**Toy six-wheeled planetary rover with astronaut**

**Who and why**
- For children from 3 years who like space. They push the rover across the floor, unfold its solar panels and act out a mission with the figure.
- Sold as one boxed set: rover, astronaut and removable backpack.

**What it must do**
- Roll on six wheels, pushed by hand; no power.
- Fold its solar panels over the body. Open, they show at least 4,000 mm² of panel.
- Have a camera head that turns and nods, and a dish that turns. Whatever the child sets stays set.
- Roll over loose objects 20 mm high between its wheels.
- The astronaut stands and sits, is no taller than 50 mm, and has movable arms.
- The backpack goes on and comes off with less than 15 N.

**Size and mass**
- Panels shut: at most 105 × 80 mm in plan and 95 mm high.
- Whole set: at most 65 g.

**Loads and environment**
- A hand leaning on the body with 50 N.
- A 70 N pull on the figure's arms or legs must not free them.
- A fall of 750 mm from a table must leave no sharp edges.
- Dry indoor play.
- EN 71-1, with a small-parts warning.

**Business**
- 60,000 sets a year.
- Cost ex works: at most €2.50, with tooling written off over three years.
- We are a plastic toy moulder. Assembly is by hand at simple benches.
- We have no painting line, and every extra tool must earn its place.

**Design reasoning**

**What the brief decides**

The 50 N hand is the largest load on the rover. Spread over six wheels it is 8.3 N each; if only four touch, it is 12.5 N. The 20 mm clearance rules out anything low between the wheels. The cost aim, the hand assembly and the lack of paint call for few tools, few bought pieces and colour in the material.

**Panels: two layers of two**

Two panels in one layer, each 27.5 mm deep, would have to be 4,000 / 55 = 73 mm long. The camera mast and the dish's post stand 55 mm apart on the centreline, so such panels would have to wrap round both. I stack two layers instead: two side petals below and two rear petals above. All four share one outline, 55 × 27.5 mm and about 1,250 mm², so they show 5,000 mm² when open.

The side petals are 2 mm thick. The rear ones are 2.4 mm, because they reach 53 mm from their hinges against 31 mm. The layers lie 0.2 mm apart. The price is an order of play: lenses ahead and dish aft, then the rear petals open first and shut last.

**Hinges that hold without bought springs or pins**

A metal pin in each hinge would add four bought pieces and four pressing jobs. Each petal instead carries a 3 mm rod that snaps into two pairs of jaws on the deck. The outer jaws hook 0.6 mm (side) or 0.7 mm (rear) over the rod. The inner wall is a spring that presses 0.2 mm into it.

A rear petal of 3 g has its weight 26 mm from the hinge and asks 0.03 N × 26 = 0.8 N·mm. With an estimated wall stiffness of 45 N/mm and a friction of 0.2, the jaws give 9 N × 0.2 × 1.5 mm × 2 faces = 5.4 N·mm. At 150° the petal's heel lands on the jaws' tops, which fall 15° outward, so a push on the open petal draws the rod under the hooks.

**Wheels and legs**

Through-axles are the usual cheap answer, but at 11 mm above the floor they would block the 20 mm objects. Six short steel pins would clear them, at 360,000 pins a year. Each wheel therefore snaps onto a split 5.5 mm stub moulded on its leg. The bore is 5.8 mm, and two barbs hook 0.45 mm behind a shoulder in the hub.

A working rocker suspension would need extra arms and pivots on each side. The cost aim decides for one rigid frame with three legs, which serves both sides of the rover. On an uneven floor some wheels will hang free.

**Body and load path**

The hull is a tray of 54 × 27.2 mm with its belly 25 mm above the floor. The deck is a 62 mm disc, trimmed at the sides and 2.4 mm thick. Each leg frame has two pegs that lie in slots of the hull, and keepers under the deck close the slots. A hand presses on the deck, or on the shut petals and the two bosses under them, and from there through four keepers onto the pegs. Two screws from below hold deck, hull and legs together.

**Camera and dish**

Both turn endlessly on a solid 4.5 mm journal in a sleeve of the deck. A split snap journal would save a screw, but a push on the head has a lever of just over 40 mm, and the split halves would have to carry it. A washer-head screw seats on the journal's end and squeezes a 1 mm O-ring to 0.8 mm. At an estimated 11 N on a radius of 2.75 mm and a friction of 0.7, that brakes with about 21 N·mm.

The head nods 30° each way on a 2 mm steel pin. Even at 2 g, with its weight 12 mm up, it asks only 0.02 × 12 × sin 30° = 0.12 N·mm. Two leaf fingers in its neck, bent 0.15 mm between the mast's ears, brake it with an estimated 1.7 N × 0.2 × 1.7 mm × 2 = 1.2 N·mm.

**The astronaut**

Snapped limbs would have to give way somewhere, and a 70 N pull could find that place. His arms and legs have solid mushroom pegs, trapped between the front and back of the torso by one screw. The peg's 3 mm neck has 7.1 mm², so 70 N gives 10 MPa. The 4 mm head bears on about 4.8 mm², at 15 MPa. A small rib in each seat is crushed 0.2 mm and gives the friction.

The backpack has two springy prongs with barbs ramped both ways, so it pulls off as well as on.

**Material, moulds and colour**

All 28 mouldings are ABS, from 20 shapes. Polypropylene would be cheaper, but it doesn't take solvent cement, which fixes the dish, the head's cover and the two instruments on the deck. Grey, navy and white pellets replace paint. The solar cells are printed PET film, die-cut and self-adhesive.

At 60,000 sets a year injection moulding pays, and the shapes are drawn to keep moulds simple. The hinge hooks are formed through windows in the deck, the stubs' barbs through a window in each leg plate and under the plate's foot, and the backpack's barbs through two slits. None of these needs a side core. Side cores remain on the mast, head, antenna post, sensor tube and radar fork. One leg frame, one side petal and one arm each serve both sides, which saves three shapes.

**Bought pieces and assembly**

Bought pieces are three tapping screws 2.2 × 6.5, two washer-head screws of the same size, two O-rings and one knurled pin. There are no cables.

Three wheels snap onto each leg frame, and both frames drop into the hull. The loose deck takes the cemented tube and fork, then the side petals and the rear petals, each pressed in upright. The camera and antenna go in from above, and their rings and screws from below. The deck closes the hull with two screws. The figure's limbs are laid in the torso's front, the back is screwed on and the pack clipped in. Two screws open the rover again for repair.

**Check against the brief**

*Size, shut:* met. It is at most 93 × 70 mm, with the head tilted and both head and dish turned to their worst, and 83 mm high at the dish's rim.

*Panel area:* met, 5,000 mm². *Clearance:* met, 25 mm. *Rolling:* the wheels have 0.3 mm of play; how flat the frames must be for all six to touch is to be worked out before release. *Figure:* met for height, 45 mm, and for movement, with turning arms and hips that bend 92° forward; his balance, standing and seated, is to be tested.

*Mass:* estimated at 56 g against 65 g; to be confirmed by weighing.

*Settings that stay:* friction exceeds weight on paper; to be tested, also after the plastic has relaxed.

*Hand of 50 N:* not met on paper right over one end, where the legs' links can yield; elsewhere to be tested, also off-centre on the shut petals, which rest on only two bosses besides their hinges. In the legs one weak section is the lower prong of a wheel stub at the root of its slot, about 3.4 mm³ in bending. With four wheels down, 12.5 N × 4.1 mm gives 15 MPa. If warped frames left only the two middle wheels carrying, it would be 30 MPa, below the roughly 40 MPa at which ABS yields. That case asks for more than 25 N × 4.1 mm / 40 MPa = 2.6 mm³. A 4.9 mm stub with its slot 0.2 mm above the centre would have only 2 mm³ and reach 51 MPa, so the stubs are 5.5 mm thick and their slots lie 0.4 mm above the centre. The other is a frame's link between its two pegs, about 7.3 mm³. Four end wheels with 12.5 N each, 15 mm beyond the pegs, give 26 MPa there. A hand right over one end gives up to 25 N × 13.5 mm, or 46 MPa, and 38 MPa in the outer links. So all the links must be thicker. Thicker prongs are strained more when a wheel snaps on; whether they stay free of cracks is to be tested.

*Limb pull of 70 N:* not met on paper. Pulled straight out at the joint, the pegs are lightly stressed, but a sideways pull at the boot bends the leg's peg with 70 N × 14 mm on 2.65 mm³, up to 370 MPa, and one at the hand bends the arm's with 70 N × 8.5 mm, up to 225 MPa. The pegs must be thicker, before any margin at least 6.3 mm at the hips and 5.4 mm at the shoulders, with a larger torso and crotch and stouter limbs; the closed torso is to be tested. *Backpack:* estimated at 7 N on and 9 N off; to be tested.

*EN 71-1:* to be tested; the small-parts warning isn't drawn yet and must be on the box. *Dry indoor play:* met, ABS and zinc-plated steel suit it. *Fall of 750 mm:* not met yet. The antenna's 2.9 mm rod yields at about 40 MPa × 2.4 mm³ / 29 mm = 3 N sideways on the dish's rim, so a fall on the dish can bend it. If it snaps, a sharp stump is left. The rod must be thick enough to survive that fall, which drops on the dish must prove; the antenna will look less slender. The camera's mast yields at about 40 MPa × 8.4 mm³ / 38 mm = 9 N on top of the head, so it needs the same cure and drops. A straight pull of an estimated 40 N also takes a petal out; it snaps back in.

*Volume:* the moulded shapes and the short bench work suit 60,000 sets. *Cost of €2.50:* not costed; moulds spread over 180,000 sets, material, bought pieces and bench time must be added up before release. The shared shapes, rigid legs, snapped wheels and unpainted plastic serve it.

**Antenna, mast, links and limb pegs are still too thin**

The model that follows doesn't yet have the thicker rod, mast, links and limb pegs. All four hold up its release.

design.py (build123d, millimetres) builds the pieces and their assembly, and ends with product, the parts list, where each made piece names the folder of its shop programs. Its other words: bodies: what moves as one, the first standing still; joins: how the copies of a body hold; joints: a tree, each at 0 in the pose drawn; loose: taken away before the rest moves; stops: copies that meet at the end of a range; rolls: how it runs on the floor; order: each copy with the way it comes from, and how far; show: about six seconds of the product at work; along: threaded on before the wire is fixed; carries: the load of its use; yearly: how many are made in a year; spec: the ratings, loads, sizes and flows of such a product; turn: leaves its place by turning. Part 1 of 2:

FILE: design.py
"""Toy six-wheeled planetary rover with four folding solar petals, and its astronaut."""
from math import atan, cos, degrees, radians, sin, tan

from build123d import *


DRAFT = 0.7
SLOPE = tan(radians(DRAFT))
SPRUNG = 0.2  # how far a hinge's spring wall is drawn into the rod that it grips
SLIP = 0.2  # on the diameter, for journals and for pegs that locate or are cemented
PLAY = 0.3  # on the diameter, for running fits
GATE_ROOM = 0.6  # left free for the stub of a clipped gate

# Tapping screws 2.2 x 6.5
SCREW_D, SCREW_L, SCREW_PITCH, SCREW_HEAD_D, SCREW_HEAD_H = 2.2, 6.5, 1, 4.2, 1.83
PILOT_D, CLEAR_D, BOSS_D, WELL_D = 1.75, 2.4, 4.6, 4.8
FLANGE_D, FLANGE_T = 7, 0.6  # of the washer-head screws

# Wheel
WHEEL_R, WHEEL_W, RIM_R, RIM_T = 11, 9.6, 10.1, 1.1
CLEATS, CLEAT_W = 15, 1.0
SPOKES, SPOKE_W, TWIN_W, TWIN_GAP, TWIN_Z = 6, 1.4, 3.2, 1.0, 5.4
HUB_R, HUB_NOSE_R, HUB_PROUD, RECESS_R, RECESS_H = 4.9, 4.1, 0.3, 3.7, 3.0
WHEEL_Y, AXLE_PITCH = 15.1, 27
AXLES = (-AXLE_PITCH, 0, AXLE_PITCH)

# Leg frame: heights above the floor, and distances out from the rover's middle
FRAME_Y, FRAME_BACK = 17.4, 15.2
COLUMN_R, COLUMN_TOP, MID_COLUMN_R, MID_COLUMN_TOP = 3.3, 31, 2.7, 30.9
LINK_R, LINK_END_Z = 2.1, 27.5
PIVOT_X, PIVOT_Z, PIVOT_R, PIVOT_FACE = 12, 28.4, 3.2, 20.3
HANGER_Z, HANGER_T, HANGER_W, SADDLE_W, SADDLE_Y = 23.2, 1.9, 6.6, 8.6, 21.4
PLATE_IN, PLATE_OUT, PLATE_W, PLATE_FOOT, PLATE_SHOULDER = 25.2, 28.4, 10.8, 9.3, 20.5
WINDOW_W, WINDOW_TOP = 5.7, 20
STUB_R, STUB_TIP, STUB_SLOT, STUB_TAPER, SLOT_RISE = 2.75, 15.6, 2, 3.4, 0.4
BARB_H, BARB_W, BARB_Y = 0.45, 3.6, WHEEL_Y + RECESS_H - 0.2
HANGER_RIB_W, HANGER_RIB_H, LINK_RIB = 4.4, 0.5, 3.4
PEG_END, TAB_Y, TAB_W, TAB_TOP, PAD_Z = 10.4, 11.9, 4, 35.5, 31.7

# Hull
HULL_L, HULL_W, HULL_Z, HULL_WALL = 54, 27.2, 25, 1.4
SCREW_Y, SCREW_SEAT = 7.6, 31

# Deck
DECK_Z, DECK_T, DECK_R = 37.8, 2.4, 31
DECK_TOP = DECK_Z + DECK_T
LOBE_X, LOBE_Y, LOBE_R, LOBE_SPLAY = -32.4, 11, 5.6, 10
RING_X, RING_R, RELIEF_W, RELIEF_H = 12.4, 11, 0.9, 0.4
REST_D = 3.8
MAST_X, POST_X = -27.7, 27.7
KEEPER_W, KEEPER_IN, KEEPER_OUT = 6.4, TAB_Y + 0.2, 17.6
GUSSET_Y, GUSSET_T, GUSSET_TIP, GUSSET_H = 12.8, 1.4, -36.8, 8.3
PEG_D, PEG_L, PEG_FLAT, PEG_FLOOR = 3.6, 2.7, 1.3, 1
PEG_SOCKET = PEG_L + GATE_ROOM

# Swivels of mast and antenna post: a solid journal, a friction ring and a washer-head screw
JOURNAL_D, JOURNAL_L, JOURNAL_DRAFT, SLEEVE_D, COLLAR_R = 4.5, 6.8, 0.5, 7.6, 3.1
CORD_D, CORD_GAP = 1, 0.8  # O-ring 4.5 x 1, and the gap in which it is squeezed
SLEEVE_H, SWIVEL_L = JOURNAL_L - DECK_T, JOURNAL_L + CORD_GAP
SWIVELS = (MAST_X, POST_X)

# Petals and their hinges
PETAL_T, PETAL_BEVEL, PETAL_GAP, REAR_BEVEL = 2, 0.3, 0.2, 0.7
PETAL_OUTLINE = [(22, 0.3), (28.2, 5.4), (19.8, 22.9), (13, 27.8)]
TIP_R, SEAM_CORNER_R = 3, 9
PETAL_RIM, STICKER_T, STICKER_RECESS = 1.3, 0.1, 0.2
ROD_D, KNOB_R, KNOB_L, HEEL_R = 3, 2, 2.7, 3.1
JAW_IN, JAW_OUT, JAW_TOP, LUG_L, CRADLE_L, NOTCH_DROP = 2.45, 4, 1.5, 5, 1.6, 2.8
HOOK_TOP, STOP_SLOPE = 2.5, 15  # the outer jaw's top over the rod's axis, and its fall outward
JAW_FLARE, SLIT = 0.45, 1
JAWS = {"side": (0.6, 1.9), "rear": (0.7, 3.3)}  # how far the hook reaches over the rod, and the floor between the jaws
SIDE_REACH, SIDE_Z, SIDE_BLOCK = 30.9, 44.7, 21.4
REAR_REACH, REAR_Z, REAR_BLOCK, REAR_ANGLE = 32.2, SIDE_Z + PETAL_T + PETAL_GAP, 13.2, 30
PETAL_OPEN = 150
STICKER_DROP = PETAL_BEVEL - PETAL_T + STICKER_RECESS - STICKER_T
# Each hinge: its outward direction in plan, distance from the centre, height and block length
HINGES = {"near side": (-90, SIDE_REACH, SIDE_Z, SIDE_BLOCK), "far side": (90, SIDE_REACH, SIDE_Z, SIDE_BLOCK),
          "near rear": (-REAR_ANGLE, REAR_REACH, REAR_Z, REAR_BLOCK), "far rear": (REAR_ANGLE, REAR_REACH, REAR_Z, REAR_BLOCK)}

# Mast and camera head: the head's heights are above its tilt axis
MAST_R, MAST_PAN, TILT_H, TILT_RANGE = 2.2, 30, 23, 30
YOKE_BACK, YOKE_BEVEL, YOKE_BEVEL_H = 0.7, 0.7, 1.8
YOKE_W, YOKE_D, YOKE_DROP, YOKE_SEAT, EAR_T, EAR_R, EAR_BOSS = 10.4, 4.8, 5, 2.4, 1.7, 2.9, 0.6
NECK_W, NECK_T, NECK_HEEL, NECK_SLOT, NECK_LEAF, LEAF_L = YOKE_W - 2 * EAR_T - 0.4, 2, (3.4, 0.8), 1, 1.3, 7.5
TILT_PIN_D, TILT_PIN_L, KNURL_D, KNURL_L, BRAKE_RIB, LEAF_BEND = 2, 10, 2.2, 2, (5.2, 0.6), 0.15
TILT_PIN_END = YOKE_W / 2 + EAR_BOSS - 0.3
HEAD_W, HEAD_D, HEAD_FOOT, HEAD_TOP, HEAD_WALL, HEAD_LIP, SILL_T = 26.6, 9.2, 8.4, 16.5, 1.2, 0.5, 1.2
HEAD_BACK, HEAD_FRONT = YOKE_BACK - HEAD_D / 2, YOKE_BACK + HEAD_D / 2
HEAD_SEAM = HEAD_BACK + HEAD_WALL
LENS_X, LENS_Z, LENS_R, LENS_L, LID_LUG_X = 9.6, 13.5, 3.2, 1.8, 2.8
POD_X, POD_W, POD_D, POD_FOOT = -9.8, 2.4, 6.2, 0.8
HEAD_RIB = 1.8

# Antenna: heights above the deck, and distances along the dish's axis
POST_R, POST_H, POST_ROD_R, BALL_R, BALL_H, ELBOW_H = 2.25, 13.6, 1.45, 2.1, 17.8, 24.2
POST_BLEND, ARM_BLOCK, CROSS_BLOCK = 0.5, (3.8, 3, 5.8), (2.2, 6.4, 8.4)
DISH_PAN, DISH_TILT, DISH_SEAT = -30, 30, 7.2
DISH_R, DISH_H, DISH_T, DISH_BOSS_R, DISH_BOSS_H, FEED_H = 13, 7.6, 1.2, 6.3, 2.4, 9.5
DISH_PEG_D, DISH_PEG_L, DISH_PEG_FLAT = 3, 3.2, 1.2

# Fittings on the lobes
TUBE_R, TUBE_BORE, TUBE_H, TUBE_FOOT_R, TUBE_NECK, TUBE_TURN = 3.1, 2.1, 17, 4.3, 4.6, 45
TUBE_WINDOW, TUBE_WINDOW_H, TUBE_STEM, TUBE_PANE = (3, 2.2), 2.6, 1.1, 2.5
FORK_W, FORK_D, FORK_BASE_R, FORK_BASE_H, FORK_EAR_T, FORK_PIVOT, FORK_H, FORK_EDGE = 10.4, 4.8, 3.8, 3, 1.8, 11, 15, 0.3

# Astronaut: heights above his soles
FIGURE_AT, FIGURE_TURN = (60, -67, 0), -45
TORSO_W, TORSO_D, WAIST_Z, NECK_Z, SUIT_WALL = 13.2, 9, 18.8, 32.8, 1.2
HELMET_Z, HELMET_R, EAR_POD_X, BELT_Z, BELT_H = 38.6, 6.1, 7.3, 20.6, 2.2
CROTCH_W, CROTCH_R, HIP_Z, SHOULDER_Z, ARM_RAISE = 4.4, 3.1, 15.7, 29.4, 30
LEG_X, LEG_R, BOOT_W, BOOT_H, TOE = 5, 2.7, 7, 3.4, 5.6
HEEL = 5.5  # he stands on a slope of 10 degrees with his backpack on
HIP_BACK, HIP_FORWARD = -22, 92  # the thigh meets the backpack, and the belly
LIMB_PEG_D, LIMB_GRIP, LIMB_HEAD_D, LIMB_HEAD_T, HELMET_PIN_D = 3, 0.2, 4, 1, 1.8
CHEST_Z, CHEST_PROUD, SUIT_SEAT = 25.3, 1.2, 2.6
WELT_X, WELT_R, WELT_W, WELT_H = 4.9, 8, 0.6, 0.25
PACK_W, PACK_H, PACK_D, PACK_TOP, PACK_WAIST, PACK_WALL = 15.2, 23, 4.4, 34, 15.5, 1.1
PRONG_X, PRONG_Z, PRONG_T, PRONG_W, PRONG_GRIP, PRONG_BARB, PRONG_TIP, PACK_SOCKET, BARB_WINDOW = 2.3, 30, 1, 2.6, 0.1, 0.35, 1.5, 3.2, 0.9

LOW = (Align.CENTER, Align.CENTER, Align.MIN)
HIGH = (Align.CENTER, Align.CENTER, Align.MAX)


def mirrored(points):
    """A half outline and its image across the Y axis, as one loop."""
    return [*points, *[(-x, y) for x, y in reversed(points) if x]]


def outline(points, plane=Plane.XY):
    with BuildSketch(plane) as sketch:
        with BuildLine():
            Polyline(*points, close=True)
        make_face()
    return sketch.sketch


def spun(points, axis=Axis.Y):
    """A solid of revolution from (radius, height) points, about Y or Z."""
    with BuildPart() as solid:
        revolve(outline(points, Plane.XY if axis == Axis.Y else Plane.XZ), axis=axis)
    return solid.part


def prism(points, plane, width):
    """An outline drawn out equally to both sides of its plane."""
    with BuildPart() as solid:
        extrude(outline(points, plane), amount=width / 2, both=True)
    return solid.part


def pad(width, length, z0, z1, at=(0, 0), corner=0, lean=DRAFT):
    """A rectangular block that tapers from z0 toward z1."""
    root = Plane((*at, z0), x_dir=(1, 0, 0), z_dir=(0, 0, z1 - z0))
    with BuildPart() as solid:
        with BuildSketch(root):
            RectangleRounded(width, length, corner) if corner else Rectangle(width, length)
        extrude(amount=abs(z1 - z0))
        if lean:
            draft(solid.faces().sort_by(Axis.Z)[1:-1], root, lean)
    return solid.part


def pin(d, z0, z1, at=(0, 0), lean=DRAFT, lead=0):
    """A round boss that tapers from z0 toward z1, with a lead-in at its end."""
    r0, r1, way = d / 2, d / 2 - abs(z1 - z0) * tan(radians(lean)), 1 if z1 > z0 else -1
    end = [(r1, z1 - way * lead), (r1 - lead, z1)] if lead else [(r1, z1)]
    return spun([(0, z0), (r0, z0), *end, (0, z1)], Axis.Z).moved(Location(at))


def rod(a, b, r, r_end=None):
    """A round bar from point a to point b."""
    a, b = Vector(a), Vector(b)
    plane = Plane(a, z_dir=b - a)
    return Solid.make_cone(r, r_end, (b - a).length, plane) if r_end else Solid.make_cylinder(r, (b - a).length, plane)


def socket(d, z0, z1, at=(0, 0), lead=0.3, lean=0):
    """A seat for a pin, from its chamfered mouth at z0 to z1."""
    way, end = 1 if z1 > z0 else -1, d / 2 - abs(z1 - z0) * tan(radians(lean))
    return spun([(0, z0), (d / 2 + lead, z0), (d / 2, z0 + way * lead), (end, z1), (0, z1)], Axis.Z).moved(Location(at))


# ---------------------------------------------------------------- running gear

def make_wheel():
    """Open drum with cleats; z = 0 is its inner face."""
    bore, lean = STUB_R + PLAY / 2, WHEEL_W * SLOPE
    inside, nose = RIM_R - RIM_T - lean, WHEEL_W + HUB_PROUD
    with BuildPart() as wheel:
        add(spun([(RIM_R, 0), (RIM_R - lean, WHEEL_W - 0.2), (RIM_R - lean - 0.2, WHEEL_W), (inside + 0.06, WHEEL_W), (inside, TWIN_Z), (inside + 0.07, 0)], Axis.Z))
        with BuildPart(mode=Mode.PRIVATE) as cleat:
            with BuildSketch():
                with Locations((0, WHEEL_R - 0.8)):
                    SlotOverall(1.6, CLEAT_W + 0.15, rotation=90)
            extrude(amount=WHEEL_W - 0.2, taper=DRAFT)
        with PolarLocations(0, CLEATS):
            add(cleat.part)
        middle, span = (0, (inside + 0.4 + HUB_NOSE_R - 0.6) / 2), inside + 0.4 - HUB_NOSE_R + 0.6
        with BuildPart(mode=Mode.PRIVATE) as spoke:
            add(pad(SPOKE_W, span, TWIN_Z, 0, middle))
            add(pad(TWIN_W, span, TWIN_Z, WHEEL_W - 0.2, middle))
            add(pad(TWIN_GAP, span + 1, WHEEL_W - 0.2, TWIN_Z + 1.2, middle), mode=Mode.SUBTRACT)
        with PolarLocations(0, SPOKES):
            add(spoke.part)
        add(spun([(0, 0), (HUB_R - 0.07, 0), (HUB_R, TWIN_Z), (HUB_NOSE_R, TWIN_Z), (HUB_NOSE_R - 0.06, nose), (0, nose)], Axis.Z))
        # Bore with a lead-in for the barbs, and the recess that they spring into
        add(spun([(0, 0), (RECESS_R + 0.05, 0), (RECESS_R, RECESS_H), (bore, RECESS_H), (bore + 0.08, nose - 0.4), (bore + 0.4, nose), (0, nose)], Axis.Z), mode=Mode.SUBTRACT)
    return wheel.part


def hanger_underside(y):
    return HANGER_Z + (PLATE_IN - y) * SLOPE


def under_hangers():
    """The room in which the wheels turn, under the hangers and behind the leg plates."""
    side = [(0, 0), (0, PLATE_IN), (HANGER_Z - 0.8, PLATE_IN), (hanger_underside(PLATE_IN - 0.8), PLATE_IN - 0.8), (hanger_underside(0), 0)]
    return prism(side, Plane.YZ, 4 * AXLE_PITCH)


def make_leg(radius, top, caps):
    """Column, hanger, leg plate and snap stub of one wheel."""
    crest = HANGER_Z + HANGER_T
    with BuildPart() as leg:
        steps, z = [(0, HANGER_Z - 1), (radius, HANGER_Z - 1), (radius, top - 0.3), (radius - 0.3, top)], top
        for r, h in caps:
            steps += [(r, z), (r, z + h - 0.3), (r - 0.3, z + h)]
            z += h
        with Locations((0, 0, FRAME_Y)):
            add(spun([*steps, (0, z)]))
        with Locations((0, top, FRAME_BACK)):
            Box(10, 30, 5, align=HIGH, mode=Mode.SUBTRACT)
        add(pad(SADDLE_W, 3, FRAME_Y, SADDLE_Y, (0, crest - 1.2), 0.4))
        with BuildPart(mode=Mode.PRIVATE) as hanger:
            with BuildSketch(Plane.YZ) as bend:
                Polygon((PLATE_SHOULDER, FRAME_Y), (crest + 0.1, FRAME_Y), (crest + 0.1 - (PLATE_OUT - FRAME_Y) * SLOPE, PLATE_OUT), (PLATE_SHOULDER, PLATE_OUT), align=None)
                fillet(bend.vertices().group_by(Axis.Y)[-1].sort_by(Axis.X)[-1], 3)
            extrude(amount=HANGER_W, both=True)
            add(pad(HANGER_W, 20, FRAME_Y, PLATE_OUT, (0, crest)), mode=Mode.INTERSECT)
        add(hanger.part)
        add(under_hangers(), mode=Mode.SUBTRACT)
        add(pad(HANGER_RIB_W, 1.2, PLATE_IN + 0.5, FRAME_Y - 1, (0, HANGER_Z + 0.6 - HANGER_RIB_H)))
        w, n = PLATE_W / 2, WINDOW_W / 2
        with BuildPart(mode=Mode.PRIVATE) as plate:
            shape = [(0, WHEEL_R - 1.3), (n + 0.2, WHEEL_R - 1.3), (n + 0.6, PLATE_FOOT), (w - 0.4, PLATE_FOOT), (w, PLATE_FOOT + 0.4), (w, PLATE_SHOULDER), (HANGER_W / 2 - 0.4, PLATE_SHOULDER + 1.6)]
            extrude(outline(mirrored(shape), Plane.XY.offset(PLATE_IN)), amount=PLATE_OUT - PLATE_IN, dir=(0, 0, 1), taper=2)
            chamfer([e for e in plate.edges().group_by(Axis.Z)[-1] if abs(e.center().X) > n + 0.5], 0.25)
            add(pad(WINDOW_W + 0.1, WINDOW_TOP - WHEEL_R - 1.3, PLATE_OUT, PLATE_IN, (0, (WINDOW_TOP + WHEEL_R + 1.3) / 2)), mode=Mode.SUBTRACT)
        add(plate.part)
        # The stub's flanks taper to its tip; its top and bottom, which carry the barbs, taper to the plate
        end, bore = PLATE_OUT + 0.3, STUB_R + PLAY / 2
        with BuildPart(mode=Mode.PRIVATE) as stub:
            add(spun([(0, STUB_TIP), (STUB_R - 0.35, STUB_TIP), (STUB_R - 0.08, STUB_TIP + 0.9), (STUB_R + 0.01, PLATE_IN), (0, PLATE_IN)], Axis.Z))
            Box(BARB_W, 10, 3 * PLATE_IN, mode=Mode.SUBTRACT)
            with BuildPart(mode=Mode.PRIVATE) as barbs:
                crown = bore + BARB_H + 0.1
                add(spun([(0, STUB_TIP), (STUB_R - 0.15, STUB_TIP), (crown, BARB_Y - 0.6), (crown, BARB_Y), (STUB_R, BARB_Y), (STUB_R - 0.07, PLATE_IN), (0, PLATE_IN)], Axis.Z))
                # The barbs are curved like the hub's bore, so that they pass it with the least bending
                with BuildSketch():
                    SlotCenterToCenter(2 * BARB_H, 2 * bore, rotation=90)
                    Rectangle(BARB_W, 10, mode=Mode.INTERSECT)
                extrude(amount=PLATE_OUT, mode=Mode.INTERSECT)
            add(barbs.part)
        with Locations((0, WHEEL_R)):
            add(stub.part)
            add(pin(2 * (STUB_R - 0.07), PLATE_IN, end))
        # The slot narrows to its root, and lies high because the lower prong carries the rover
        add(pad(7, STUB_SLOT, STUB_TIP, PLATE_IN - 1.2, (0, WHEEL_R + SLOT_RISE), lean=STUB_TAPER), mode=Mode.SUBTRACT)
        add(pin(2.8, end, PLATE_IN + 1, (0, WHEEL_R)), mode=Mode.SUBTRACT)
    return leg.part


def tab_plan(x):
    """The keeper's pad and the tab on a leg frame's peg, seen from above."""
    return [(x + dx, y) for dx, y in mirrored([(TAB_W / 2 - 0.1, PEG_END), (TAB_W / 2, FRAME_Y)])]


def make_leg_frame():
    """Three legs on a rigid dummy rocker; Y is up, Z points out from the rover."""
    floor = HULL_Z + HULL_WALL
    with BuildPart() as frame:
        with Locations((-AXLE_PITCH, 0), (AXLE_PITCH, 0)):
            add(make_leg(COLUMN_R, COLUMN_TOP, [(2.15, 1.5), (1.2, 1.4)]))
        add(make_leg(MID_COLUMN_R, MID_COLUMN_TOP, [(1.2, 1)]))
        add(rod((1 - PIVOT_X, PIVOT_Z, FRAME_Y), (PIVOT_X - 1, PIVOT_Z, FRAME_Y), LINK_R))
        for side in (-1, 1):
            x = side * PIVOT_X
            add(rod((x, PIVOT_Z, FRAME_Y), (side * AXLE_PITCH, LINK_END_Z, FRAME_Y), LINK_R))
            with Locations((x, PIVOT_Z)):
                add(spun([(0, PEG_END), (PIVOT_R - 0.09, PEG_END), (PIVOT_R, FRAME_Y), (PIVOT_R - 0.03, PIVOT_FACE - 0.3), (PIVOT_R - 0.3, PIVOT_FACE), (0, PIVOT_FACE)], Axis.Z))
            # The peg lies on the hull's floor, and its tab stands behind the deck's keeper
            seat = [(floor, 0), (floor, PEG_END), (floor - 0.04, HULL_W / 2), (floor - 2, HULL_W / 2), (floor - 2, 0)]
            add(prism(seat, Plane.YZ.offset(x), 8), mode=Mode.SUBTRACT)
            with BuildPart(mode=Mode.PRIVATE) as tab:
                side_view = [(PIVOT_Z, PEG_END), (TAB_TOP, PEG_END), (TAB_TOP, TAB_Y - 0.4), (TAB_TOP - 0.6, TAB_Y), (PAD_Z + 0.03, TAB_Y), (PAD_Z - 0.04, FRAME_Y), (PIVOT_Z, FRAME_Y)]
                add(prism(side_view, Plane.YZ.offset(x), 8))
                add(prism(tab_plan(x), Plane.XZ, 100), mode=Mode.INTERSECT)
            add(tab.part)
            add(pin(2.9, PEG_END, PIVOT_FACE - 1.6, (x, PIVOT_Z + 0.4)), mode=Mode.SUBTRACT)
        # The outer links are solid and ribbed behind, for they take a knock on an end wheel
        slope = degrees(atan((PIVOT_Z - LINK_END_Z) / (AXLE_PITCH - PIVOT_X)))
        for side in (-1, 1):
            with Locations(Location((side * (PIVOT_X + AXLE_PITCH) / 2, (PIVOT_Z + LINK_END_Z) / 2), -side * slope)):
                add(pad(AXLE_PITCH - PIVOT_X - 4, LINK_RIB, FRAME_Y, FRAME_BACK))
        # Columns are cored from the inner side
        for x in AXLES:
            width, top = (3.2, COLUMN_TOP) if x else (2.2, MID_COLUMN_TOP)
            add(pad(width, top - HANGER_Z - 2.8, FRAME_BACK, FRAME_Y + 1.2, (x, (top + HANGER_Z) / 2 + 0.1), 0.6, 1), mode=Mode.SUBTRACT)
    return frame.part


# ---------------------------------------------------------------- hull and deck

def hull_openings():
    """Slots for the leg frames' pegs, and notches for the swivels."""
    h, tools = DECK_Z - HULL_Z, []
    r, drop = PIVOT_R + 0.1, DECK_Z - PIVOT_Z
    for wall, x in [(Plane.XZ.offset(s * HULL_W / 2), x) for s in (-1, 1) for x in (-PIVOT_X, PIVOT_X)]:
        with BuildPart() as slot:
            with BuildSketch(wall):
                with Locations((x, h - drop)):
                    Circle(r)
                    Polygon(*mirrored([(r, 0), (r + drop * SLOPE, drop)]), align=None)
                with Locations((x, HULL_WALL)):
                    Rectangle(10, 5, align=(Align.CENTER, Align.MAX), mode=Mode.SUBTRACT)
            extrude(amount=2.5, both=True)
        tools.append(slot.part)
    return tools + [pad(6, SLEEVE_D + 0.3, h, h + DECK_T - SWIVEL_L - SCREW_HEAD_H - 0.3, (s * HULL_L / 2, 0)) for s in (-1, 1)]


def make_hull():
    """Tray under the deck; z = 0 is its belly."""
    h, seat = DECK_Z - HULL_Z, SCREW_SEAT - HULL_Z
    with BuildPart() as hull:
        add(pad(HULL_L, HULL_W, h, 0, corner=1))
        fillet(hull.edges().group_by(Axis.Z)[0], 0.5)
        with BuildPart(mode=Mode.PRIVATE) as room:
            add(pad(HULL_L - 2 * HULL_WALL, HULL_W - 2 * HULL_WALL, h, HULL_WALL, corner=0.8))
            fillet(room.edges().group_by(Axis.Z)[0], 0.5)
        add(room.part, mode=Mode.SUBTRACT)
        # Screw wells on a cross rib
        add(pad(1.1, HULL_W - HULL_WALL, HULL_WALL, seat))
        for y in (-SCREW_Y, SCREW_Y):
            add(pin(WELL_D + 2.4, HULL_WALL, seat + HULL_WALL + 0.8, (0, y)))
            add(pin(WELL_D, 0, seat, (0, y)), mode=Mode.SUBTRACT)
            add(socket(BOSS_D + 0.1, seat + HULL_WALL + 0.8, seat + HULL_WALL, (0, y), 0.2), mode=Mode.SUBTRACT)
            add(pin(CLEAR_D, seat, seat + HULL_WALL, (0, y), 0), mode=Mode.SUBTRACT)
        add(hull_openings(), mode=Mode.SUBTRACT)
    return hull.part


def hinge_place(name, z=0):
    """X along the hinge's axis, Y outward."""
    angle, reach, _, _ = HINGES[name]
    return Location((reach * cos(radians(angle)), reach * sin(radians(angle)), z), (0, 0, angle - 90))


def hook_nose(name):
    """Where the outer jaw's hook ends over the rod: out from the axis, and above it."""
    y = ROD_D / 2 - JAWS[name.split()[1]][0]
    return y, (((ROD_D + 0.1) / 2) ** 2 - y ** 2) ** 0.5


def jaw_windows(name, top):
    """Windows under the hooks of a hinge block, from the deck's underside up to top."""
    span, end = LUG_L - CRADLE_L, HINGES[name][3] / 2 - CRADLE_L
    return [pad(span + 0.3, ROD_D / 2 + 0.6, 0, top, (s * (end - span / 2), ROD_D / 4 - 0.1)) for s in (-1, 1)]


def make_hinge_block(name):
    """Two C-lugs for a round rod. The outer jaws carry it in cradles and hook over it; the inner wall is the spring that brakes it and lets it in."""
    # The mouth looks inward and the stop falls outward, so a petal that is pressed on its stop draws its rod under the hooks
    _, _, z, length = HINGES[name]
    floor, (nose, _) = JAWS[name.split()[1]][1], hook_nose(name)
    h, seat, face = z - DECK_Z, (ROD_D + 0.1) / 2, SPRUNG - ROD_D / 2
    lean, notch = (h - floor) * SLOPE, length - 2 * LUG_L
    with BuildPart() as block:
        add(pad(length + 0.1, JAW_IN + JAW_OUT + 0.2, 0, h + HOOK_TOP, (0, (JAW_OUT - JAW_IN) / 2)))
        add(prism([(0, h + HOOK_TOP), (5, h + HOOK_TOP - 5 * tan(radians(STOP_SLOPE))), (5, h + 3), (0, h + 3)], Plane.YZ, 2 * length), mode=Mode.SUBTRACT)
        fillet([e for e in block.faces().sort_by(Axis.Y)[-1].edges() if e.center().Z > 1], 0.3)
        add(pad(notch + 0.2, 10, h + HOOK_TOP, h - NOTCH_DROP), mode=Mode.SUBTRACT)
        # The slit that frees the inner wall shows at the block's ends
        with BuildSketch(Plane.YZ) as slit:
            Polygon((face + lean, floor), (face + lean + SLIT, floor), (face + 2 * lean + SLIT, h), (nose, h), (nose, h + JAW_TOP + 0.2), (nose + 1, h + HOOK_TOP + 0.5),
                    (-4, h + HOOK_TOP + 0.5), (-4, h - 0.7), (0.3 - JAW_IN, h + JAW_TOP), (face - JAW_FLARE, h + JAW_TOP), (face, h + 0.1), align=None)
            fillet(slit.vertices().group_by(Axis.Y)[0], 0.4)
            with Locations((-0.05, h)):
                Circle(seat)
            Polygon((-3, 0), (face + lean, 0), (face + lean, floor), (face, h + 0.1), (face - JAW_FLARE, h + JAW_TOP), (0.3 - JAW_IN, h + JAW_TOP), (-3, h + 0.4), align=None, mode=Mode.SUBTRACT)
        extrude(amount=length, both=True, mode=Mode.SUBTRACT)
        for s in (-1, 1):
            add(prism([(0, h), (ROD_D / 2, h), (ROD_D / 2 + 0.1, h + HOOK_TOP), (0, h + HOOK_TOP)], Plane.YZ.offset(s * length / 2), 2 * CRADLE_L + 0.3), mode=Mode.SUBTRACT)
        add(jaw_windows(name, h), mode=Mode.SUBTRACT)
        if "side" in name:  # hollow between the lugs
            add(pad(notch - 2 * CRADLE_L, ROD_D / 2 + 0.8, h, floor, (0, ROD_D / 4 - 0.2)), mode=Mode.SUBTRACT)
    return block.part


def sleeve_bore(x):
    """The bearing of a swivel's journal."""
    r = (JOURNAL_D + SLIP) / 2
    top = r + JOURNAL_L * tan(radians(JOURNAL_DRAFT))
    return spun([(0, DECK_T), (top + 0.25, DECK_T), (top, DECK_T - 0.25), (r, -SLEEVE_H), (0, -SLEEVE_H)], Axis.Z).moved(Location((x, 0)))


def make_deck():
    """Round plate with two lobes and four hinge blocks; z = 0 is its underside."""
    rest = SIDE_Z + STICKER_DROP - DECK_Z
    with BuildPart() as deck:
        with BuildSketch():
            Circle(DECK_R)
            Rectangle(100, 2 * (SIDE_REACH - JAW_IN), mode=Mode.INTERSECT)
            with BuildSketch(mode=Mode.PRIVATE) as lobe:
                x, y = -LOBE_R * sin(radians(LOBE_SPLAY)), LOBE_R * cos(radians(LOBE_SPLAY))
                flank = y + 10 * tan(radians(LOBE_SPLAY))
                with BuildLine():
                    ThreePointArc((x, y), (-LOBE_R, 0), (x, -y))
                    Polyline((x, -y), (x + 10, -flank), (x + 10, flank), (x, y))
                make_face()
            with Locations((LOBE_X, -LOBE_Y), (LOBE_X, LOBE_Y)):
                add(lobe.sketch)
        extrude(amount=DECK_T)
        chamfer(deck.edges().group_by(Axis.Z)[-1], 0.3)
        for name, (_, _, _, length) in HINGES.items():
            with Locations(hinge_place(name)):
                add(make_hinge_block(name))
                # The inner wall's foot blends into the deck
                foot = -JAW_IN - 0.05
                add(prism([(foot - 0.5, 0), (foot + 0.3, 0), (foot + 0.3, DECK_T + 0.8), (foot - 0.15, DECK_T + 0.2), (foot - 0.5, DECK_T)], Plane.YZ, length))
        # Two crossed rings in relief, and the bosses on which the side petals rest
        with BuildSketch(Plane.XY.offset(DECK_T)):
            with Locations((-RING_X, 0), (RING_X, 0)):
                Circle(RING_R + RELIEF_W / 2)
                Circle(RING_R - RELIEF_W / 2, mode=Mode.SUBTRACT)
                Rectangle(2 * RING_R, RELIEF_W)
                Rectangle(RELIEF_W, 2 * RING_R)
        extrude(amount=RELIEF_H)
        for y in (-SCREW_Y, SCREW_Y):
            foot = SCREW_SEAT + HULL_WALL - DECK_Z
            add(pin(REST_D, DECK_T, rest, (0, y)))
            add(pin(BOSS_D, 0, foot, (0, y), lead=0.2))
            add(socket(PILOT_D, foot, 0, (0, y), lean=DRAFT), mode=Mode.SUBTRACT)
            add(pin(PILOT_D + 0.05, rest, 0, (0, y)), mode=Mode.SUBTRACT)
        # Keepers that close the hull's slots over the leg frames' pegs
        for x in (-PIVOT_X, PIVOT_X):
            for s in (-1, 1):
                at, depth = (x, s * (KEEPER_IN + KEEPER_OUT) / 2), KEEPER_OUT - KEEPER_IN
                add(pad(KEEPER_W + 0.2, depth, 0, PAD_Z - DECK_Z, at, 0.4))
                add(pad(KEEPER_W - 2.6, depth - 2.8, PAD_Z - DECK_Z, 0, at, 0.4), mode=Mode.SUBTRACT)
        # Gussets and flatted sockets under the lobes
        for s, turn in ((-1, 0), (1, TUBE_TURN)):
            root = -HULL_L / 2 - 0.1
            with BuildPart(mode=Mode.PRIVATE) as gusset:
                add(pad(root - GUSSET_TIP, GUSSET_T, 0, -GUSSET_H, ((root + GUSSET_TIP) / 2, s * GUSSET_Y)))
                add(prism([(GUSSET_TIP - 1, -0.6), (root + 0.5, -GUSSET_H - 0.2), (GUSSET_TIP - 1, -10)], Plane.XZ, 60), mode=Mode.SUBTRACT)
            add(gusset.part)
            add(pin(PEG_D + 2.6, 0, DECK_T - PEG_SOCKET - PEG_FLOOR, (LOBE_X, s * LOBE_Y)))
            with BuildPart(mode=Mode.PRIVATE) as hole:
                add(socket(PEG_D, DECK_T, DECK_T - PEG_SOCKET))
                with Locations((-PEG_FLAT, 0)):
                    Box(2, 6, 30, align=(Align.MAX, Align.CENTER, Align.CENTER), mode=Mode.SUBTRACT)
            with Locations(Location((LOBE_X, s * LOBE_Y), turn)):
                add(hole.part, mode=Mode.SUBTRACT)
        # Sleeves for the mast and the antenna post
        for x in SWIVELS:
            add(pin(SLEEVE_D, 0, -SLEEVE_H, (x, 0)))
            add(pin(SLEEVE_D, 0, DECK_T, (x, 0), lead=0.25))
            add(sleeve_bore(x), mode=Mode.SUBTRACT)
    return deck.part


# ---------------------------------------------------------------- petals

def petal_sketch(inset=0, z=0):
    """The outline that all petals share, as the near one lies on the deck."""
    with BuildSketch(Plane.XY.offset(z)) as sketch:
        add(outline(mirrored([(x, -y) for x, y in PETAL_OUTLINE])[::-1]))
        if inset:
            offset(amount=-inset, kind=Kind.INTERSECTION)
        tips = sketch.vertices().sort_by(Axis.X)
        fillet([tips[0], tips[-1]], TIP_R - inset)
        fillet(sketch.vertices().group_by(Axis.Y)[-1], SEAM_CORNER_R - inset)
    return sketch.sketch


def heel_bevel(length):
    short = radians(180 - PETAL_OPEN + STOP_SLOPE)
    bevel = [(-r, (r * sin(short) - HOOK_TOP * cos(radians(STOP_SLOPE))) / cos(short)) for r in (HEEL_R - 0.4, HEEL_R + 2)]
    return prism([*bevel, (0.4 - HEEL_R, bevel[1][1])], Plane.YZ, length + 0.3)


def make_petal(hinge):
    """Plate, arms, knobs and rod; z = 0 is the height of the hinge's axis."""
    length, under = HINGES[hinge][3], PETAL_BEVEL - PETAL_T
    top, root = (PETAL_BEVEL, HEEL_R + 1.2) if "side" in hinge else (REAR_BEVEL, HEEL_R + 4.4)
    blend = HEEL_R if "side" in hinge else root - 0.9  # a side petal's arms stay clear of the petal above
    with BuildPart() as petal:
        extrude(petal_sketch(z=under), amount=top - under, dir=(0, 0, 1))
        chamfer(petal.edges().group_by(Axis.Z)[-1], top)
        with BuildPart(mode=Mode.PRIVATE) as knuckle:
            add(rod((-length / 2 - 1, 0, 0), (length / 2 + 1, 0, 0), ROD_D / 2))
            add(prism([(-HEEL_R, under), (-HEEL_R, top), (-root, top), (-root, under)], Plane.YZ, length + 1))
            for s in (-1, 1):
                with BuildSketch(Plane.YZ.offset(s * (length + KNOB_L + 0.3) / 2)):
                    Circle(KNOB_R)
                    Polygon((0, under), (0, KNOB_R - 0.5), (-1.2, KNOB_R - 0.5), (-blend, top), (-root, top), (-root, under), align=None)
                extrude(amount=KNOB_L / 2, both=True)
        with Locations(hinge_place(hinge)):
            add(knuckle.part)
            # The heel's bevel lies flat on the outer jaws when the petal is open
            add(heel_bevel(length), mode=Mode.SUBTRACT)
        extrude(petal_sketch(PETAL_RIM, under), amount=STICKER_RECESS, dir=(0, 0, 1), mode=Mode.SUBTRACT)
    return petal.part


def make_side_petal():
    return make_petal("near side")


def make_rear_petal_left():
    return make_petal("near rear")


def make_rear_petal_right():
    with BuildPart() as petal:
        add(make_rear_petal_left())
        mirror(about=Plane.XZ, mode=Mode.REPLACE)
    return petal.part


def make_sticker():
    """Self-adhesive film with the solar cells' print."""
    with BuildPart() as sticker:
        extrude(petal_sketch(PETAL_RIM + 0.3), amount=STICKER_T, dir=(0, 0, 1))
    return sticker.part


# ---------------------------------------------------------------- mast, head, antenna and fittings: Y is up

TILT_AXIS = Location((0, TILT_H, -YOKE_BACK))
ELBOW = Location((0, ELBOW_H), DISH_TILT)


def swivel_pilot():
    return socket(PILOT_D, -SWIVEL_L, SCREW_L + 0.6 - SWIVEL_L, lead=0.2, lean=JOURNAL_DRAFT).rotate(Axis.X, -90)


def swivel_peg(collar):
    """Collar and solid journal. The screw seats on the journal's end, and its flange squeezes the friction ring against the sleeve."""
    r = JOURNAL_D / 2
    root = r + JOURNAL_L * tan(radians(JOURNAL_DRAFT))
    with BuildPart() as peg:
        add(spun([(0, collar + 0.7), (2, collar + 0.7), (COLLAR_R, collar), (COLLAR_R, 0), (root + 0.25, 0), (root, -0.25), (r, -JOURNAL_L), (r, 0.2 - SWIVEL_L), (r - 0.2, -SWIVEL_L), (0, -SWIVEL_L)]))
        add(swivel_pilot(), mode=Mode.SUBTRACT)
    return peg.part


def keyed_peg(d, length, flat):
    """Peg below Y = 0 for a socket of d, with a lead-in and a flat toward +Z."""
    r = (d - SLIP) / 2
    with BuildPart() as peg:
        add(spun([(0, 0), (r, 0), (r, 0.4 - length), (r - 0.4, -length), (0, -length)]))
        with Locations((0, 0, flat - SLIP / 2)):
            Box(10, 20, 2, align=LOW, mode=Mode.SUBTRACT)
    return peg.part


def tilt_bore():
    """Through one ear, where the pin's knurl bites, and blind into the other."""
    face, r = YOKE_W / 2 + EAR_BOSS, (TILT_PIN_D + KNURL_D) / 4
    return spun([(0, face), (r + 0.3, face), (r, face - 0.3), (r, TILT_PIN_END - TILT_PIN_L), (0, TILT_PIN_END - TILT_PIN_L)]).rotate(Axis.Z, -90)


def make_mast():
    """Column, and the yoke whose ears hold the head's pin."""
    ear_x, base = (YOKE_W - EAR_T) / 2, YOKE_DROP - YOKE_SEAT
    with BuildPart() as yoke:
        with Locations((0, base / 2 - YOKE_DROP)):
            Box(YOKE_W, base, YOKE_D)
            with GridLocations(4.4, 0, 2, 1):
                with Locations((0, 0, -YOKE_D / 2), (0, 0, YOKE_D / 2)):
                    Box(2, base - 1, 1, mode=Mode.SUBTRACT)
        for s in (-1, 1):
            with BuildSketch(Plane.YZ.offset(s * ear_x)):
                Circle(EAR_R)
                Rectangle(YOKE_DROP, YOKE_D, align=(Align.MAX, Align.CENTER))
            extrude(amount=EAR_T / 2, both=True)
            add(rod((s * ear_x, 0, 0), (s * (YOKE_W / 2 + EAR_BOSS), 0, 0), EAR_R - 0.8))
        # The edge over the deck is bevelled steeply, so that a petal's tip slides past a mast that is a little out of line
        bevel = [(-YOKE_DROP, YOKE_D / 2 - YOKE_BEVEL), (YOKE_BEVEL_H - YOKE_DROP, YOKE_D / 2), (-YOKE_DROP, YOKE_D / 2)]
        add(prism(bevel, Plane.YZ, 2 * YOKE_W), mode=Mode.SUBTRACT)
        add(tilt_bore(), mode=Mode.SUBTRACT)
    with BuildPart() as mast:
        add(rod((0, 0, 0), (0, TILT_H - YOKE_DROP + YOKE_BEVEL_H, 0), MAST_R))
        add(swivel_peg(1.4))
        with Locations(TILT_AXIS):
            add(yoke.part)
    return mast.part


def neck_eye():
    return rod((-YOKE_W, 0, 0), (YOKE_W, 0, 0), (TILT_PIN_D + SLIP) / 2)


def neck():
    """Three fingers with closed eyes, and the heels that end the tilt. The outer two are leaf springs, whose ribs brake on the yoke's ears."""
    reach, drop = NECK_HEEL
    side = [(NECK_T, HEAD_FOOT + 0.3), (NECK_T, 1.4), (reach, 0.2), (reach, -drop), (0.8, -NECK_T - 0.2)]
    face, (rib_l, rib_w) = YOKE_W / 2 - EAR_T + LEAF_BEND, BRAKE_RIB
    with BuildPart() as fingers:
        add(prism([(y, z) for z, y in mirrored(side)], Plane.YZ, NECK_W))
        for s in (-1, 1):
            add(prism([(s * x, y) for y, x in mirrored([(rib_w / 2 + 0.6, NECK_W / 2), (rib_w / 2, face)])], Plane.XY, rib_l))
            with BuildSketch():
                with Locations((s * (NECK_W / 2 - NECK_LEAF - NECK_SLOT / 2), 0)):
                    SlotOverall(2 * LEAF_L, NECK_SLOT, rotation=90)
            extrude(amount=reach, both=True, mode=Mode.SUBTRACT)
        add(neck_eye(), mode=Mode.SUBTRACT)
    return fingers.part


def hood_side(inset=0):
    """The hood from the side, as (height, forward) points, less a wall."""
    sill, front = HEAD_FOOT + 1, HEAD_FRONT - HEAD_LIP
    if not inset:
        return [(sill, HEAD_SEAM), (sill, front), (HEAD_TOP, front - HEAD_TOP + sill), (HEAD_TOP, HEAD_SEAM)]
    low, slant = HEAD_FOOT + inset, front + sill - inset * 2 ** 0.5
    return [(low, HEAD_SEAM), (low + 0.08, slant - low - 0.6), (low + 0.6, slant - low - 0.6), (slant - HEAD_SEAM, HEAD_SEAM)]


def make_head():
    """Sloping hood on its sill, with the neck and the instrument pod; the origin is on the tilt axis."""
    height, sill = HEAD_TOP - HEAD_FOOT, (0, HEAD_FOOT + 0.5)
    with BuildPart() as head:
        add(prism(hood_side(), Plane.YZ, HEAD_W))
        add(pad(HEAD_W - 2 * HEAD_LIP, 3 * height, HEAD_SEAM, HEAD_D, (0, HEAD_TOP)), mode=Mode.INTERSECT)
        for end, pod_end in ((HEAD_FRONT, HEAD_BACK + POD_D), (HEAD_BACK - 0.2, HEAD_BACK)):
            add(pad(HEAD_W, SILL_T, HEAD_SEAM, end, sill))
            add(pad(POD_W, HEAD_FOOT + 0.3 - POD_FOOT, HEAD_SEAM, pod_end, (POD_X, (HEAD_FOOT + 0.3 + POD_FOOT) / 2), 0.3))
        add(neck())
        with BuildPart(mode=Mode.PRIVATE) as room:
            add(prism(hood_side(HEAD_WALL), Plane.YZ, HEAD_W))
            add(pad(HEAD_W - 2 * (HEAD_LIP + HEAD_WALL), 3 * height, HEAD_SEAM, HEAD_D, (0, HEAD_TOP)), mode=Mode.INTERSECT)
        add(room.part, mode=Mode.SUBTRACT)
    return head.part


def make_head_cover():
    """Back of the head with its lenses and lid lugs; it stands on the sill and carries no load."""
    back, foot = HEAD_BACK, HEAD_FOOT + 0.55 + SILL_T / 2
    with BuildPart() as cover:
        add(pad(HEAD_W - 2 * HEAD_LIP, HEAD_TOP - foot, HEAD_SEAM, back, (0, (HEAD_TOP + foot) / 2)))
        for s in (-1, 1):
            with Locations((s * LENS_X, LENS_Z)):
                add(spun([(0, HEAD_SEAM), (LENS_R, HEAD_SEAM), (LENS_R - 0.05, back - LENS_L + 0.3), (LENS_R - 0.3, back - LENS_L), (LENS_R - 1.1, back - LENS_L), (LENS_R - 1.2, back - 0.4), (1, back - 0.8), (0, back - 0.9)], Axis.Z))
            with BuildPart(mode=Mode.PRIVATE) as lug:
                add(rod((s * LID_LUG_X - 0.7, HEAD_TOP + 0.3, HEAD_SEAM), (s * LID_LUG_X + 0.7, HEAD_TOP + 0.3, HEAD_SEAM), 1.7))
                with Locations((0, HEAD_TOP + 0.05, HEAD_SEAM)):
                    Box(HEAD_W, 5, 5, align=(Align.CENTER, Align.MAX, Align.MIN), mode=Mode.SUBTRACT)
            add(lug.part)
        # Ribs that locate the cover in the hood
        reach, floor = HEAD_W / 2 - HEAD_LIP - HEAD_WALL - SLIP / 2, HEAD_FOOT + HEAD_WALL + SLIP / 2
        ceiling = hood_side(HEAD_WALL)[-1][0] - SLIP
        rib = [(floor, HEAD_SEAM), (floor + 0.03, HEAD_SEAM + HEAD_RIB - 0.3), (floor + 0.3, HEAD_SEAM + HEAD_RIB), (ceiling - HEAD_RIB, HEAD_SEAM + HEAD_RIB), (ceiling, HEAD_SEAM)]
        for x in (HEAD_WALL / 2 - reach, reach - HEAD_WALL / 2):
            add(prism(rib, Plane.YZ.offset(x), HEAD_WALL))
    return cover.part


def make_antenna_post():
    """Post with its bead, slanted arm and cross block."""
    with BuildPart() as post:
        add(spun([(0, 0), (POST_R, 0), (POST_R, POST_H - 0.3), (POST_R - 0.2, POST_H), (POST_ROD_R, POST_H), (POST_ROD_R, ELBOW_H - 1), (0, ELBOW_H - 1)]))
        fillet([e for e in post.edges().filter_by(GeomType.CIRCLE).group_by(Axis.Y)[2] if e.radius < POST_R - 0.5], POST_BLEND)
        add(swivel_peg(0.5))
        with Locations((0, BALL_H)):
            Sphere(BALL_R, rotation=(90, 0, 0))
        with BuildPart(mode=Mode.PRIVATE) as arm:
            with Locations((-0.6, 0)):
                Box(*ARM_BLOCK)
            with Locations((2.2, 0)):
                Box(*CROSS_BLOCK)
            chamfer(arm.edges().filter_by(Axis.X), 0.3)
            add(rod((3, 0, 0), (DISH_SEAT, 0, 0), 2))
            with Locations(Location((DISH_SEAT, 0), 90)):
                add(keyed_peg(DISH_PEG_D, DISH_PEG_L, DISH_PEG_FLAT))
        with Locations(ELBOW):
            add(arm.part)
    return post.part


def make_dish():
    """Bowl, boss and feed spike; z = 0 is the seat."""
    with BuildPart() as dish:
        with BuildSketch(Plane.XZ):
            with BuildLine():
                Polyline((0, FEED_H), (0, 0), (DISH_BOSS_R - 0.35, 0), (DISH_BOSS_R - 0.05, 0.3), (DISH_BOSS_R, DISH_BOSS_H))
                RadiusArc((DISH_BOSS_R, DISH_BOSS_H), (DISH_R, DISH_H - 0.6), -19)
                Polyline((DISH_R, DISH_H - 0.6), (DISH_R, DISH_H), (DISH_R - 0.9, DISH_H))
                RadiusArc((DISH_R - 0.9, DISH_H), (DISH_BOSS_R - 1.1, DISH_BOSS_H + 0.9), 17.8)
                Polyline((DISH_BOSS_R - 1.1, DISH_BOSS_H + 0.9), (DISH_BOSS_R - 1.4, DISH_T), (2.7, DISH_T), (2.4, DISH_PEG_L + 1), (1.1, DISH_PEG_L + 2), (1, FEED_H - 1))
                RadiusArc((1, FEED_H - 1), (0, FEED_H), -1)
            make_face()
        revolve(axis=Axis.Z)
        with BuildPart(mode=Mode.PRIVATE) as hole:
            add(socket(DISH_PEG_D, 0, DISH_PEG_L + 0.4))
            with Locations((DISH_PEG_FLAT, 0)):
                Box(2, 6, 10, align=(Align.MIN, Align.CENTER, Align.CENTER), mode=Mode.SUBTRACT)
        add(hole.part, mode=Mode.SUBTRACT)
    return dish.part


def tube_bore():
    return spun([(0, TUBE_H), (TUBE_BORE + 0.2, TUBE_H), (TUBE_BORE, TUBE_H - 0.3), (TUBE_BORE - 0.14, TUBE_NECK + 2), (0, TUBE_NECK + 2)])


def tube_window(turn, floor):
    """A window in the tube's foot, from outside in to floor; it faces +Z before its turn."""
    return pad(TUBE_WINDOW[0], TUBE_WINDOW[1], TUBE_FOOT_R, floor, (0, TUBE_WINDOW_H), 0.3, 1).rotate(Axis.Y, turn)


def make_sensor_tube():
    """Open tube on a flared foot, which has four windows round a stem."""
    with BuildPart() as tube:
        add(spun([(0, 0), (TUBE_FOOT_R, 0), (TUBE_FOOT_R, 0.9), (TUBE_R + 0.4, 1.5), (TUBE_R - 0.1, TUBE_NECK), (TUBE_R - 0.7, TUBE_NECK), (TUBE_R - 0.7, TUBE_NECK + 0.9),
                  (TUBE_R, TUBE_NECK + 1.2), (TUBE_R, TUBE_H - 0.2), (TUBE_R + 0.05, TUBE_H), (0, TUBE_H)]))
        add(keyed_peg(PEG_D, PEG_L, PEG_FLAT))
        add(tube_bore(), mode=Mode.SUBTRACT)
        add([tube_window(turn, 0) for turn in (0, 180)], mode=Mode.SUBTRACT)
        add([tube_window(turn, TUBE_PANE) for turn in (-90, 90)], mode=Mode.SUBTRACT)
        add(prism(mirrored([(TUBE_STEM / 2 - 0.1, -2), (TUBE_STEM / 2, 0), (TUBE_STEM / 2 - 0.1, 2)]), Plane.XZ.offset(-TUBE_WINDOW_H), TUBE_WINDOW[1] + 0.4))
    return tube.part


def ear_recess(side):
    """The ring round the dummy pivot in an ear of the fork."""
    face = FORK_W / 2 - 0.3
    ring = spun([(0, face + 0.5), (0, face - 0.1), (0.5, face - 0.1), (0.55, face - 0.55), (1.4, face - 0.55), (1.5, face + 0.5)])
    return ring.moved(Location((0, FORK_PIVOT), -90 * side))


def make_radar_fork():
    """Round foot, fork and the arched plate between its ears."""
    inner = FORK_W / 2 - FORK_EAR_T
    with BuildPart() as fork:
        add(spun([(0, 0), (FORK_BASE_R, 0), (FORK_BASE_R, FORK_BASE_H - 0.3), (FORK_BASE_R - 0.3, FORK_BASE_H), (0, FORK_BASE_H + 0.1)]))
        add(keyed_peg(PEG_D, PEG_L, PEG_FLAT))
        shoulder, sill = FORK_PIVOT - 1.7, FORK_BASE_H + 2
        with BuildPart(mode=Mode.PRIVATE) as frame:
            add(prism(mirrored([(FORK_W / 2, FORK_BASE_H - 0.2), (FORK_W / 2, shoulder), (inner, shoulder), (inner, sill)]), Plane.XY, FORK_D))
            fillet([e for e in frame.edges() if abs(e.center().Z) > 1], FORK_EDGE)
        add(frame.part)
        with BuildPart(mode=Mode.PRIVATE) as catch:
            with Locations((0, FORK_BASE_H + 0.7)):
                Box(2.2, 1.8, FORK_D + 1.2)
            fillet([e for e in catch.edges() if abs(e.center().Z) > 1], FORK_EDGE)
        add(catch.part)
        for s in (-1, 1):
            with BuildPart(mode=Mode.PRIVATE) as ear:
                with BuildSketch(Plane.YZ.offset(s * (inner + 0.75))):
                    with Locations((FORK_PIVOT, 0)):
                        Circle(FORK_D / 2)
                        Rectangle(FORK_PIVOT - shoulder + 1, FORK_D, align=(Align.MAX, Align.CENTER))
                extrude(amount=0.75, both=True)
                fillet([e for e in ear.edges() if e.center().Y > shoulder - 0.5 and abs(abs(e.center().X) - inner - 0.75) > 0.5], FORK_EDGE)
            add(ear.part)
            add(ear_recess(s), mode=Mode.SUBTRACT)
        with BuildPart(mode=Mode.PRIVATE) as arch:
            with BuildSketch():
                with Locations((0, FORK_H - inner - 0.4)):
                    Circle(inner + 0.4)
                    Rectangle(2 * inner + 0.8, FORK_H - inner - sill, align=(Align.CENTER, Align.MAX))
            extrude(amount=1.2, both=True)
            fillet([e for e in arch.edges() if abs(e.center().Z) > 1], FORK_EDGE)
        add(arch.part)
    return fork.part


# ---------------------------------------------------------------- astronaut: Y is up, Z is forward

def barrel(width, height, depth, middle, corner):
    """Half of a drafted band round the torso, with round flanks."""
    with BuildPart() as band:
        add(pad(width, height, 0, depth, (0, middle), lean=1))
        fillet(band.edges().group_by(Axis.Z)[-1].filter_by(Axis.Y), corner)
    return band.part

def suit(wall=0):
    """Front half of helmet, chest and crotch as one body; with a wall, the room inside."""
    thin = min(wall, 1)
    with BuildPart() as body:
        add(barrel(TORSO_W - 2 * wall, NECK_Z - WAIST_Z - 2 * wall, TORSO_D / 2 - wall, (WAIST_Z + NECK_Z) / 2, 2.6 - wall))
        fillet([e for e in body.faces().sort_by(Axis.Y)[-1].edges() if e.center().Z > 0.1], 1.6 - wall)
        with BuildPart(mode=Mode.PRIVATE) as crotch:
            with BuildSketch(Plane.YZ):
                with Locations((HIP_Z, 0)):
                    Circle(CROTCH_R - thin)
                    Rectangle(WAIST_Z - HIP_Z + 2, 2 * (CROTCH_R - thin), align=(Align.MIN, Align.CENTER))
            extrude(amount=CROTCH_W, both=True)
            add(pad(CROTCH_W - 2 * thin, 20, 0, TORSO_D, (0, HIP_Z)), mode=Mode.INTERSECT)
        add(crotch.part)
        with Locations((0, HELMET_Z)):
            Sphere(HELMET_R - wall, rotation=(90, 0, 0))
        add(rod((0, NECK_Z - 2, 0), (0, NECK_Z + 2, 0), 3.9 - wall))
        Box(40, 120, 20, align=LOW, mode=Mode.INTERSECT)
    return body.part


def limb_seat(z, width, grow=0):
    """Half bore for a limb's peg, relieved at its crown."""
    r = LIMB_PEG_D / 2 + 0.02 + grow
    with BuildPart() as seat:
        add(rod((-width / 2, z, 0), (width / 2, z, 0), r))
        add(pad(width, 1.3 + 2 * grow, 0, r + 0.15, (0, z), lean=0))
    return seat.part


def torso_shell():
    """The shell in front of the seam, with belt, ear pods, crest and the seats for the limbs."""
    with BuildPart() as half:
        add(suit())
        add(barrel(TORSO_W + 0.6, BELT_H, TORSO_D / 2 + 0.3, BELT_Z, 2.9))
        for turn in (90, -90):
            with Locations(Location((0, HELMET_Z), turn)):
                add(spun([(0, 4), (2.9, 4), (2.9, EAR_POD_X - 1.2), (2.3, EAR_POD_X - 0.9), (1.9, EAR_POD_X - 0.2), (0, EAR_POD_X)]))
        with BuildPart(mode=Mode.PRIVATE) as crest:
            with Locations((0, HELMET_Z)):
                Sphere(HELMET_R + 0.3, rotation=(90, 0, 0))
            add(pad(3.8, 6, 0, 8, (0, HELMET_Z + 6.8), lean=2), mode=Mode.INTERSECT)
        add(crest.part)
        with BuildSketch():
            with Locations((0, WAIST_Z - 1)):
                Rectangle(2 * LEG_X - 1, 2.8)
            with Locations(*[(s * (CROTCH_W / 2 + 2.5), WAIST_Z - 2.4) for s in (-1, 1)]):
                Circle(2.65, mode=Mode.SUBTRACT)
        extrude(amount=CROTCH_R - 0.2)
        add(suit(SUIT_WALL), mode=Mode.SUBTRACT)
        add([limb_seat(z, 2 * TORSO_W) for z in (SHOULDER_Z, HIP_Z)], mode=Mode.SUBTRACT)
        Box(40, 120, 20, align=LOW, mode=Mode.INTERSECT)
    return half.part


def visor(grow, radius):
    """The visor's outline, drawn forward to a sphere about the helmet's centre."""
    with BuildPart() as patch:
        with BuildSketch(Plane.XY.offset(1)) as shape:
            with Locations((0, HELMET_Z)):
                Ellipse(4.7 + grow, 4.4 + grow)
            with Locations((0, HELMET_Z + 2.6 + grow)):
                Rectangle(20, 10, align=(Align.CENTER, Align.MIN), mode=Mode.SUBTRACT)
            fillet(shape.vertices().group_by(Axis.Y)[-1], 1.6 + grow)
        extrude(amount=8)
        if radius:
            with Locations((0, HELMET_Z)):
                Sphere(radius, rotation=(90, 0, 0), mode=Mode.INTERSECT)
    return patch.part


def make_torso_front():
    face = TORSO_D / 2
    with BuildPart() as front:
        add(torso_shell())
        with BuildPart(mode=Mode.PRIVATE) as frame:
            add(visor(0.9, HELMET_R + 0.45))
            add(visor(0, 0), mode=Mode.SUBTRACT)
            with Locations((0, HELMET_Z)):
                Sphere(HELMET_R - 0.5, rotation=(90, 0, 0), mode=Mode.SUBTRACT)
        add(frame.part)
        # Chest pack with its screen and knobs, the pad above it, straps and buckles
        add(pad(8, 5.2, face - 0.5, face + CHEST_PROUD, (0, CHEST_Z), 0.9, 5))
        add(pad(4.8, 3, face + CHEST_PROUD, face + CHEST_PROUD - 0.25, (0.8, CHEST_Z - 0.1), 0.4), mode=Mode.SUBTRACT)
        for dz in (-1, 0.8):
            add(pin(1.2, face + CHEST_PROUD, face + CHEST_PROUD + 0.3, (-2.7, CHEST_Z + dz)))
        add(pad(5.6, 3, face - 0.6, face + 0.6, (0, CHEST_Z + 4.3), 1.2, 5))
        for x in (-3.5, 3.5):
            add(pad(1.1, 4.4, face - 0.9, face + 0.35, (x, CHEST_Z + 4.5), 0.3))
            add(pad(1.6, BELT_H + 0.5, face - 0.5, face + 0.6, (x * 0.9, BELT_Z), 0.3))
        # Welts that curve round the armholes
        with BuildPart(mode=Mode.PRIVATE) as welts:
            with BuildSketch(Plane.XY.offset(2)):
                with Locations((-WELT_X - WELT_R, SHOULDER_Z), (WELT_X + WELT_R, SHOULDER_Z)):
                    Circle(WELT_R + WELT_W / 2)
                    Circle(WELT_R - WELT_W / 2, mode=Mode.SUBTRACT)
                with Locations((0, SHOULDER_Z + 1.7)):
                    Rectangle(TORSO_W - 0.6, 10, align=(Align.CENTER, Align.MAX), mode=Mode.INTERSECT)
            extrude(amount=face)
            add(barrel(TORSO_W + 2 * WELT_H, 20, face + WELT_H, SHOULDER_Z, 2.6 + WELT_H), mode=Mode.INTERSECT)
            add(suit(SUIT_WALL / 2), mode=Mode.SUBTRACT)
        add(welts.part)
        # A crush rib in each limb's seat, which the screw draws onto the peg
        for z, width, wall in ((SHOULDER_Z, TORSO_W, SUIT_WALL), (HIP_Z, CROTCH_W, 1)):
            rib = [(z + y, h) for y, h in mirrored([(0.08, LIMB_PEG_D / 2 - LIMB_GRIP), (0.3, LIMB_PEG_D / 2 + 0.25)])]
            add([prism(rib, Plane.YZ.offset(s * (width - wall) / 2), wall - 0.2) for s in (-1, 1)])
        # Screw boss and helmet socket
        add(pin(BOSS_D, face - 1, SUIT_WALL - SUIT_SEAT, (0, CHEST_Z), lead=0.2))
        add(socket(PILOT_D, SUIT_WALL - SUIT_SEAT, SCREW_L - SUIT_SEAT + 0.55, (0, CHEST_Z), lean=DRAFT), mode=Mode.SUBTRACT)
        add(pin(HELMET_PIN_D + 2.3, HELMET_R - 1, 0, (0, HELMET_Z)))
        add(socket(HELMET_PIN_D + SLIP, 0, HELMET_R - 1.6, (0, HELMET_Z), lean=DRAFT), mode=Mode.SUBTRACT)
    return front.part


def prong_slot(side, grow=0):
    """Slot for a prong of the backpack, flared toward its mouth, with room for the prong to bend inward."""
    width, end = PRONG_T + PRONG_BARB + 0.1, PACK_SOCKET - TORSO_D / 2
    at = (side * (PRONG_X + PRONG_T / 2 - PRONG_GRIP - width / 2), PRONG_Z)
    return pad(width + grow, PRONG_W + SLIP + grow, end, -TORSO_D / 2, at, lean=-3)
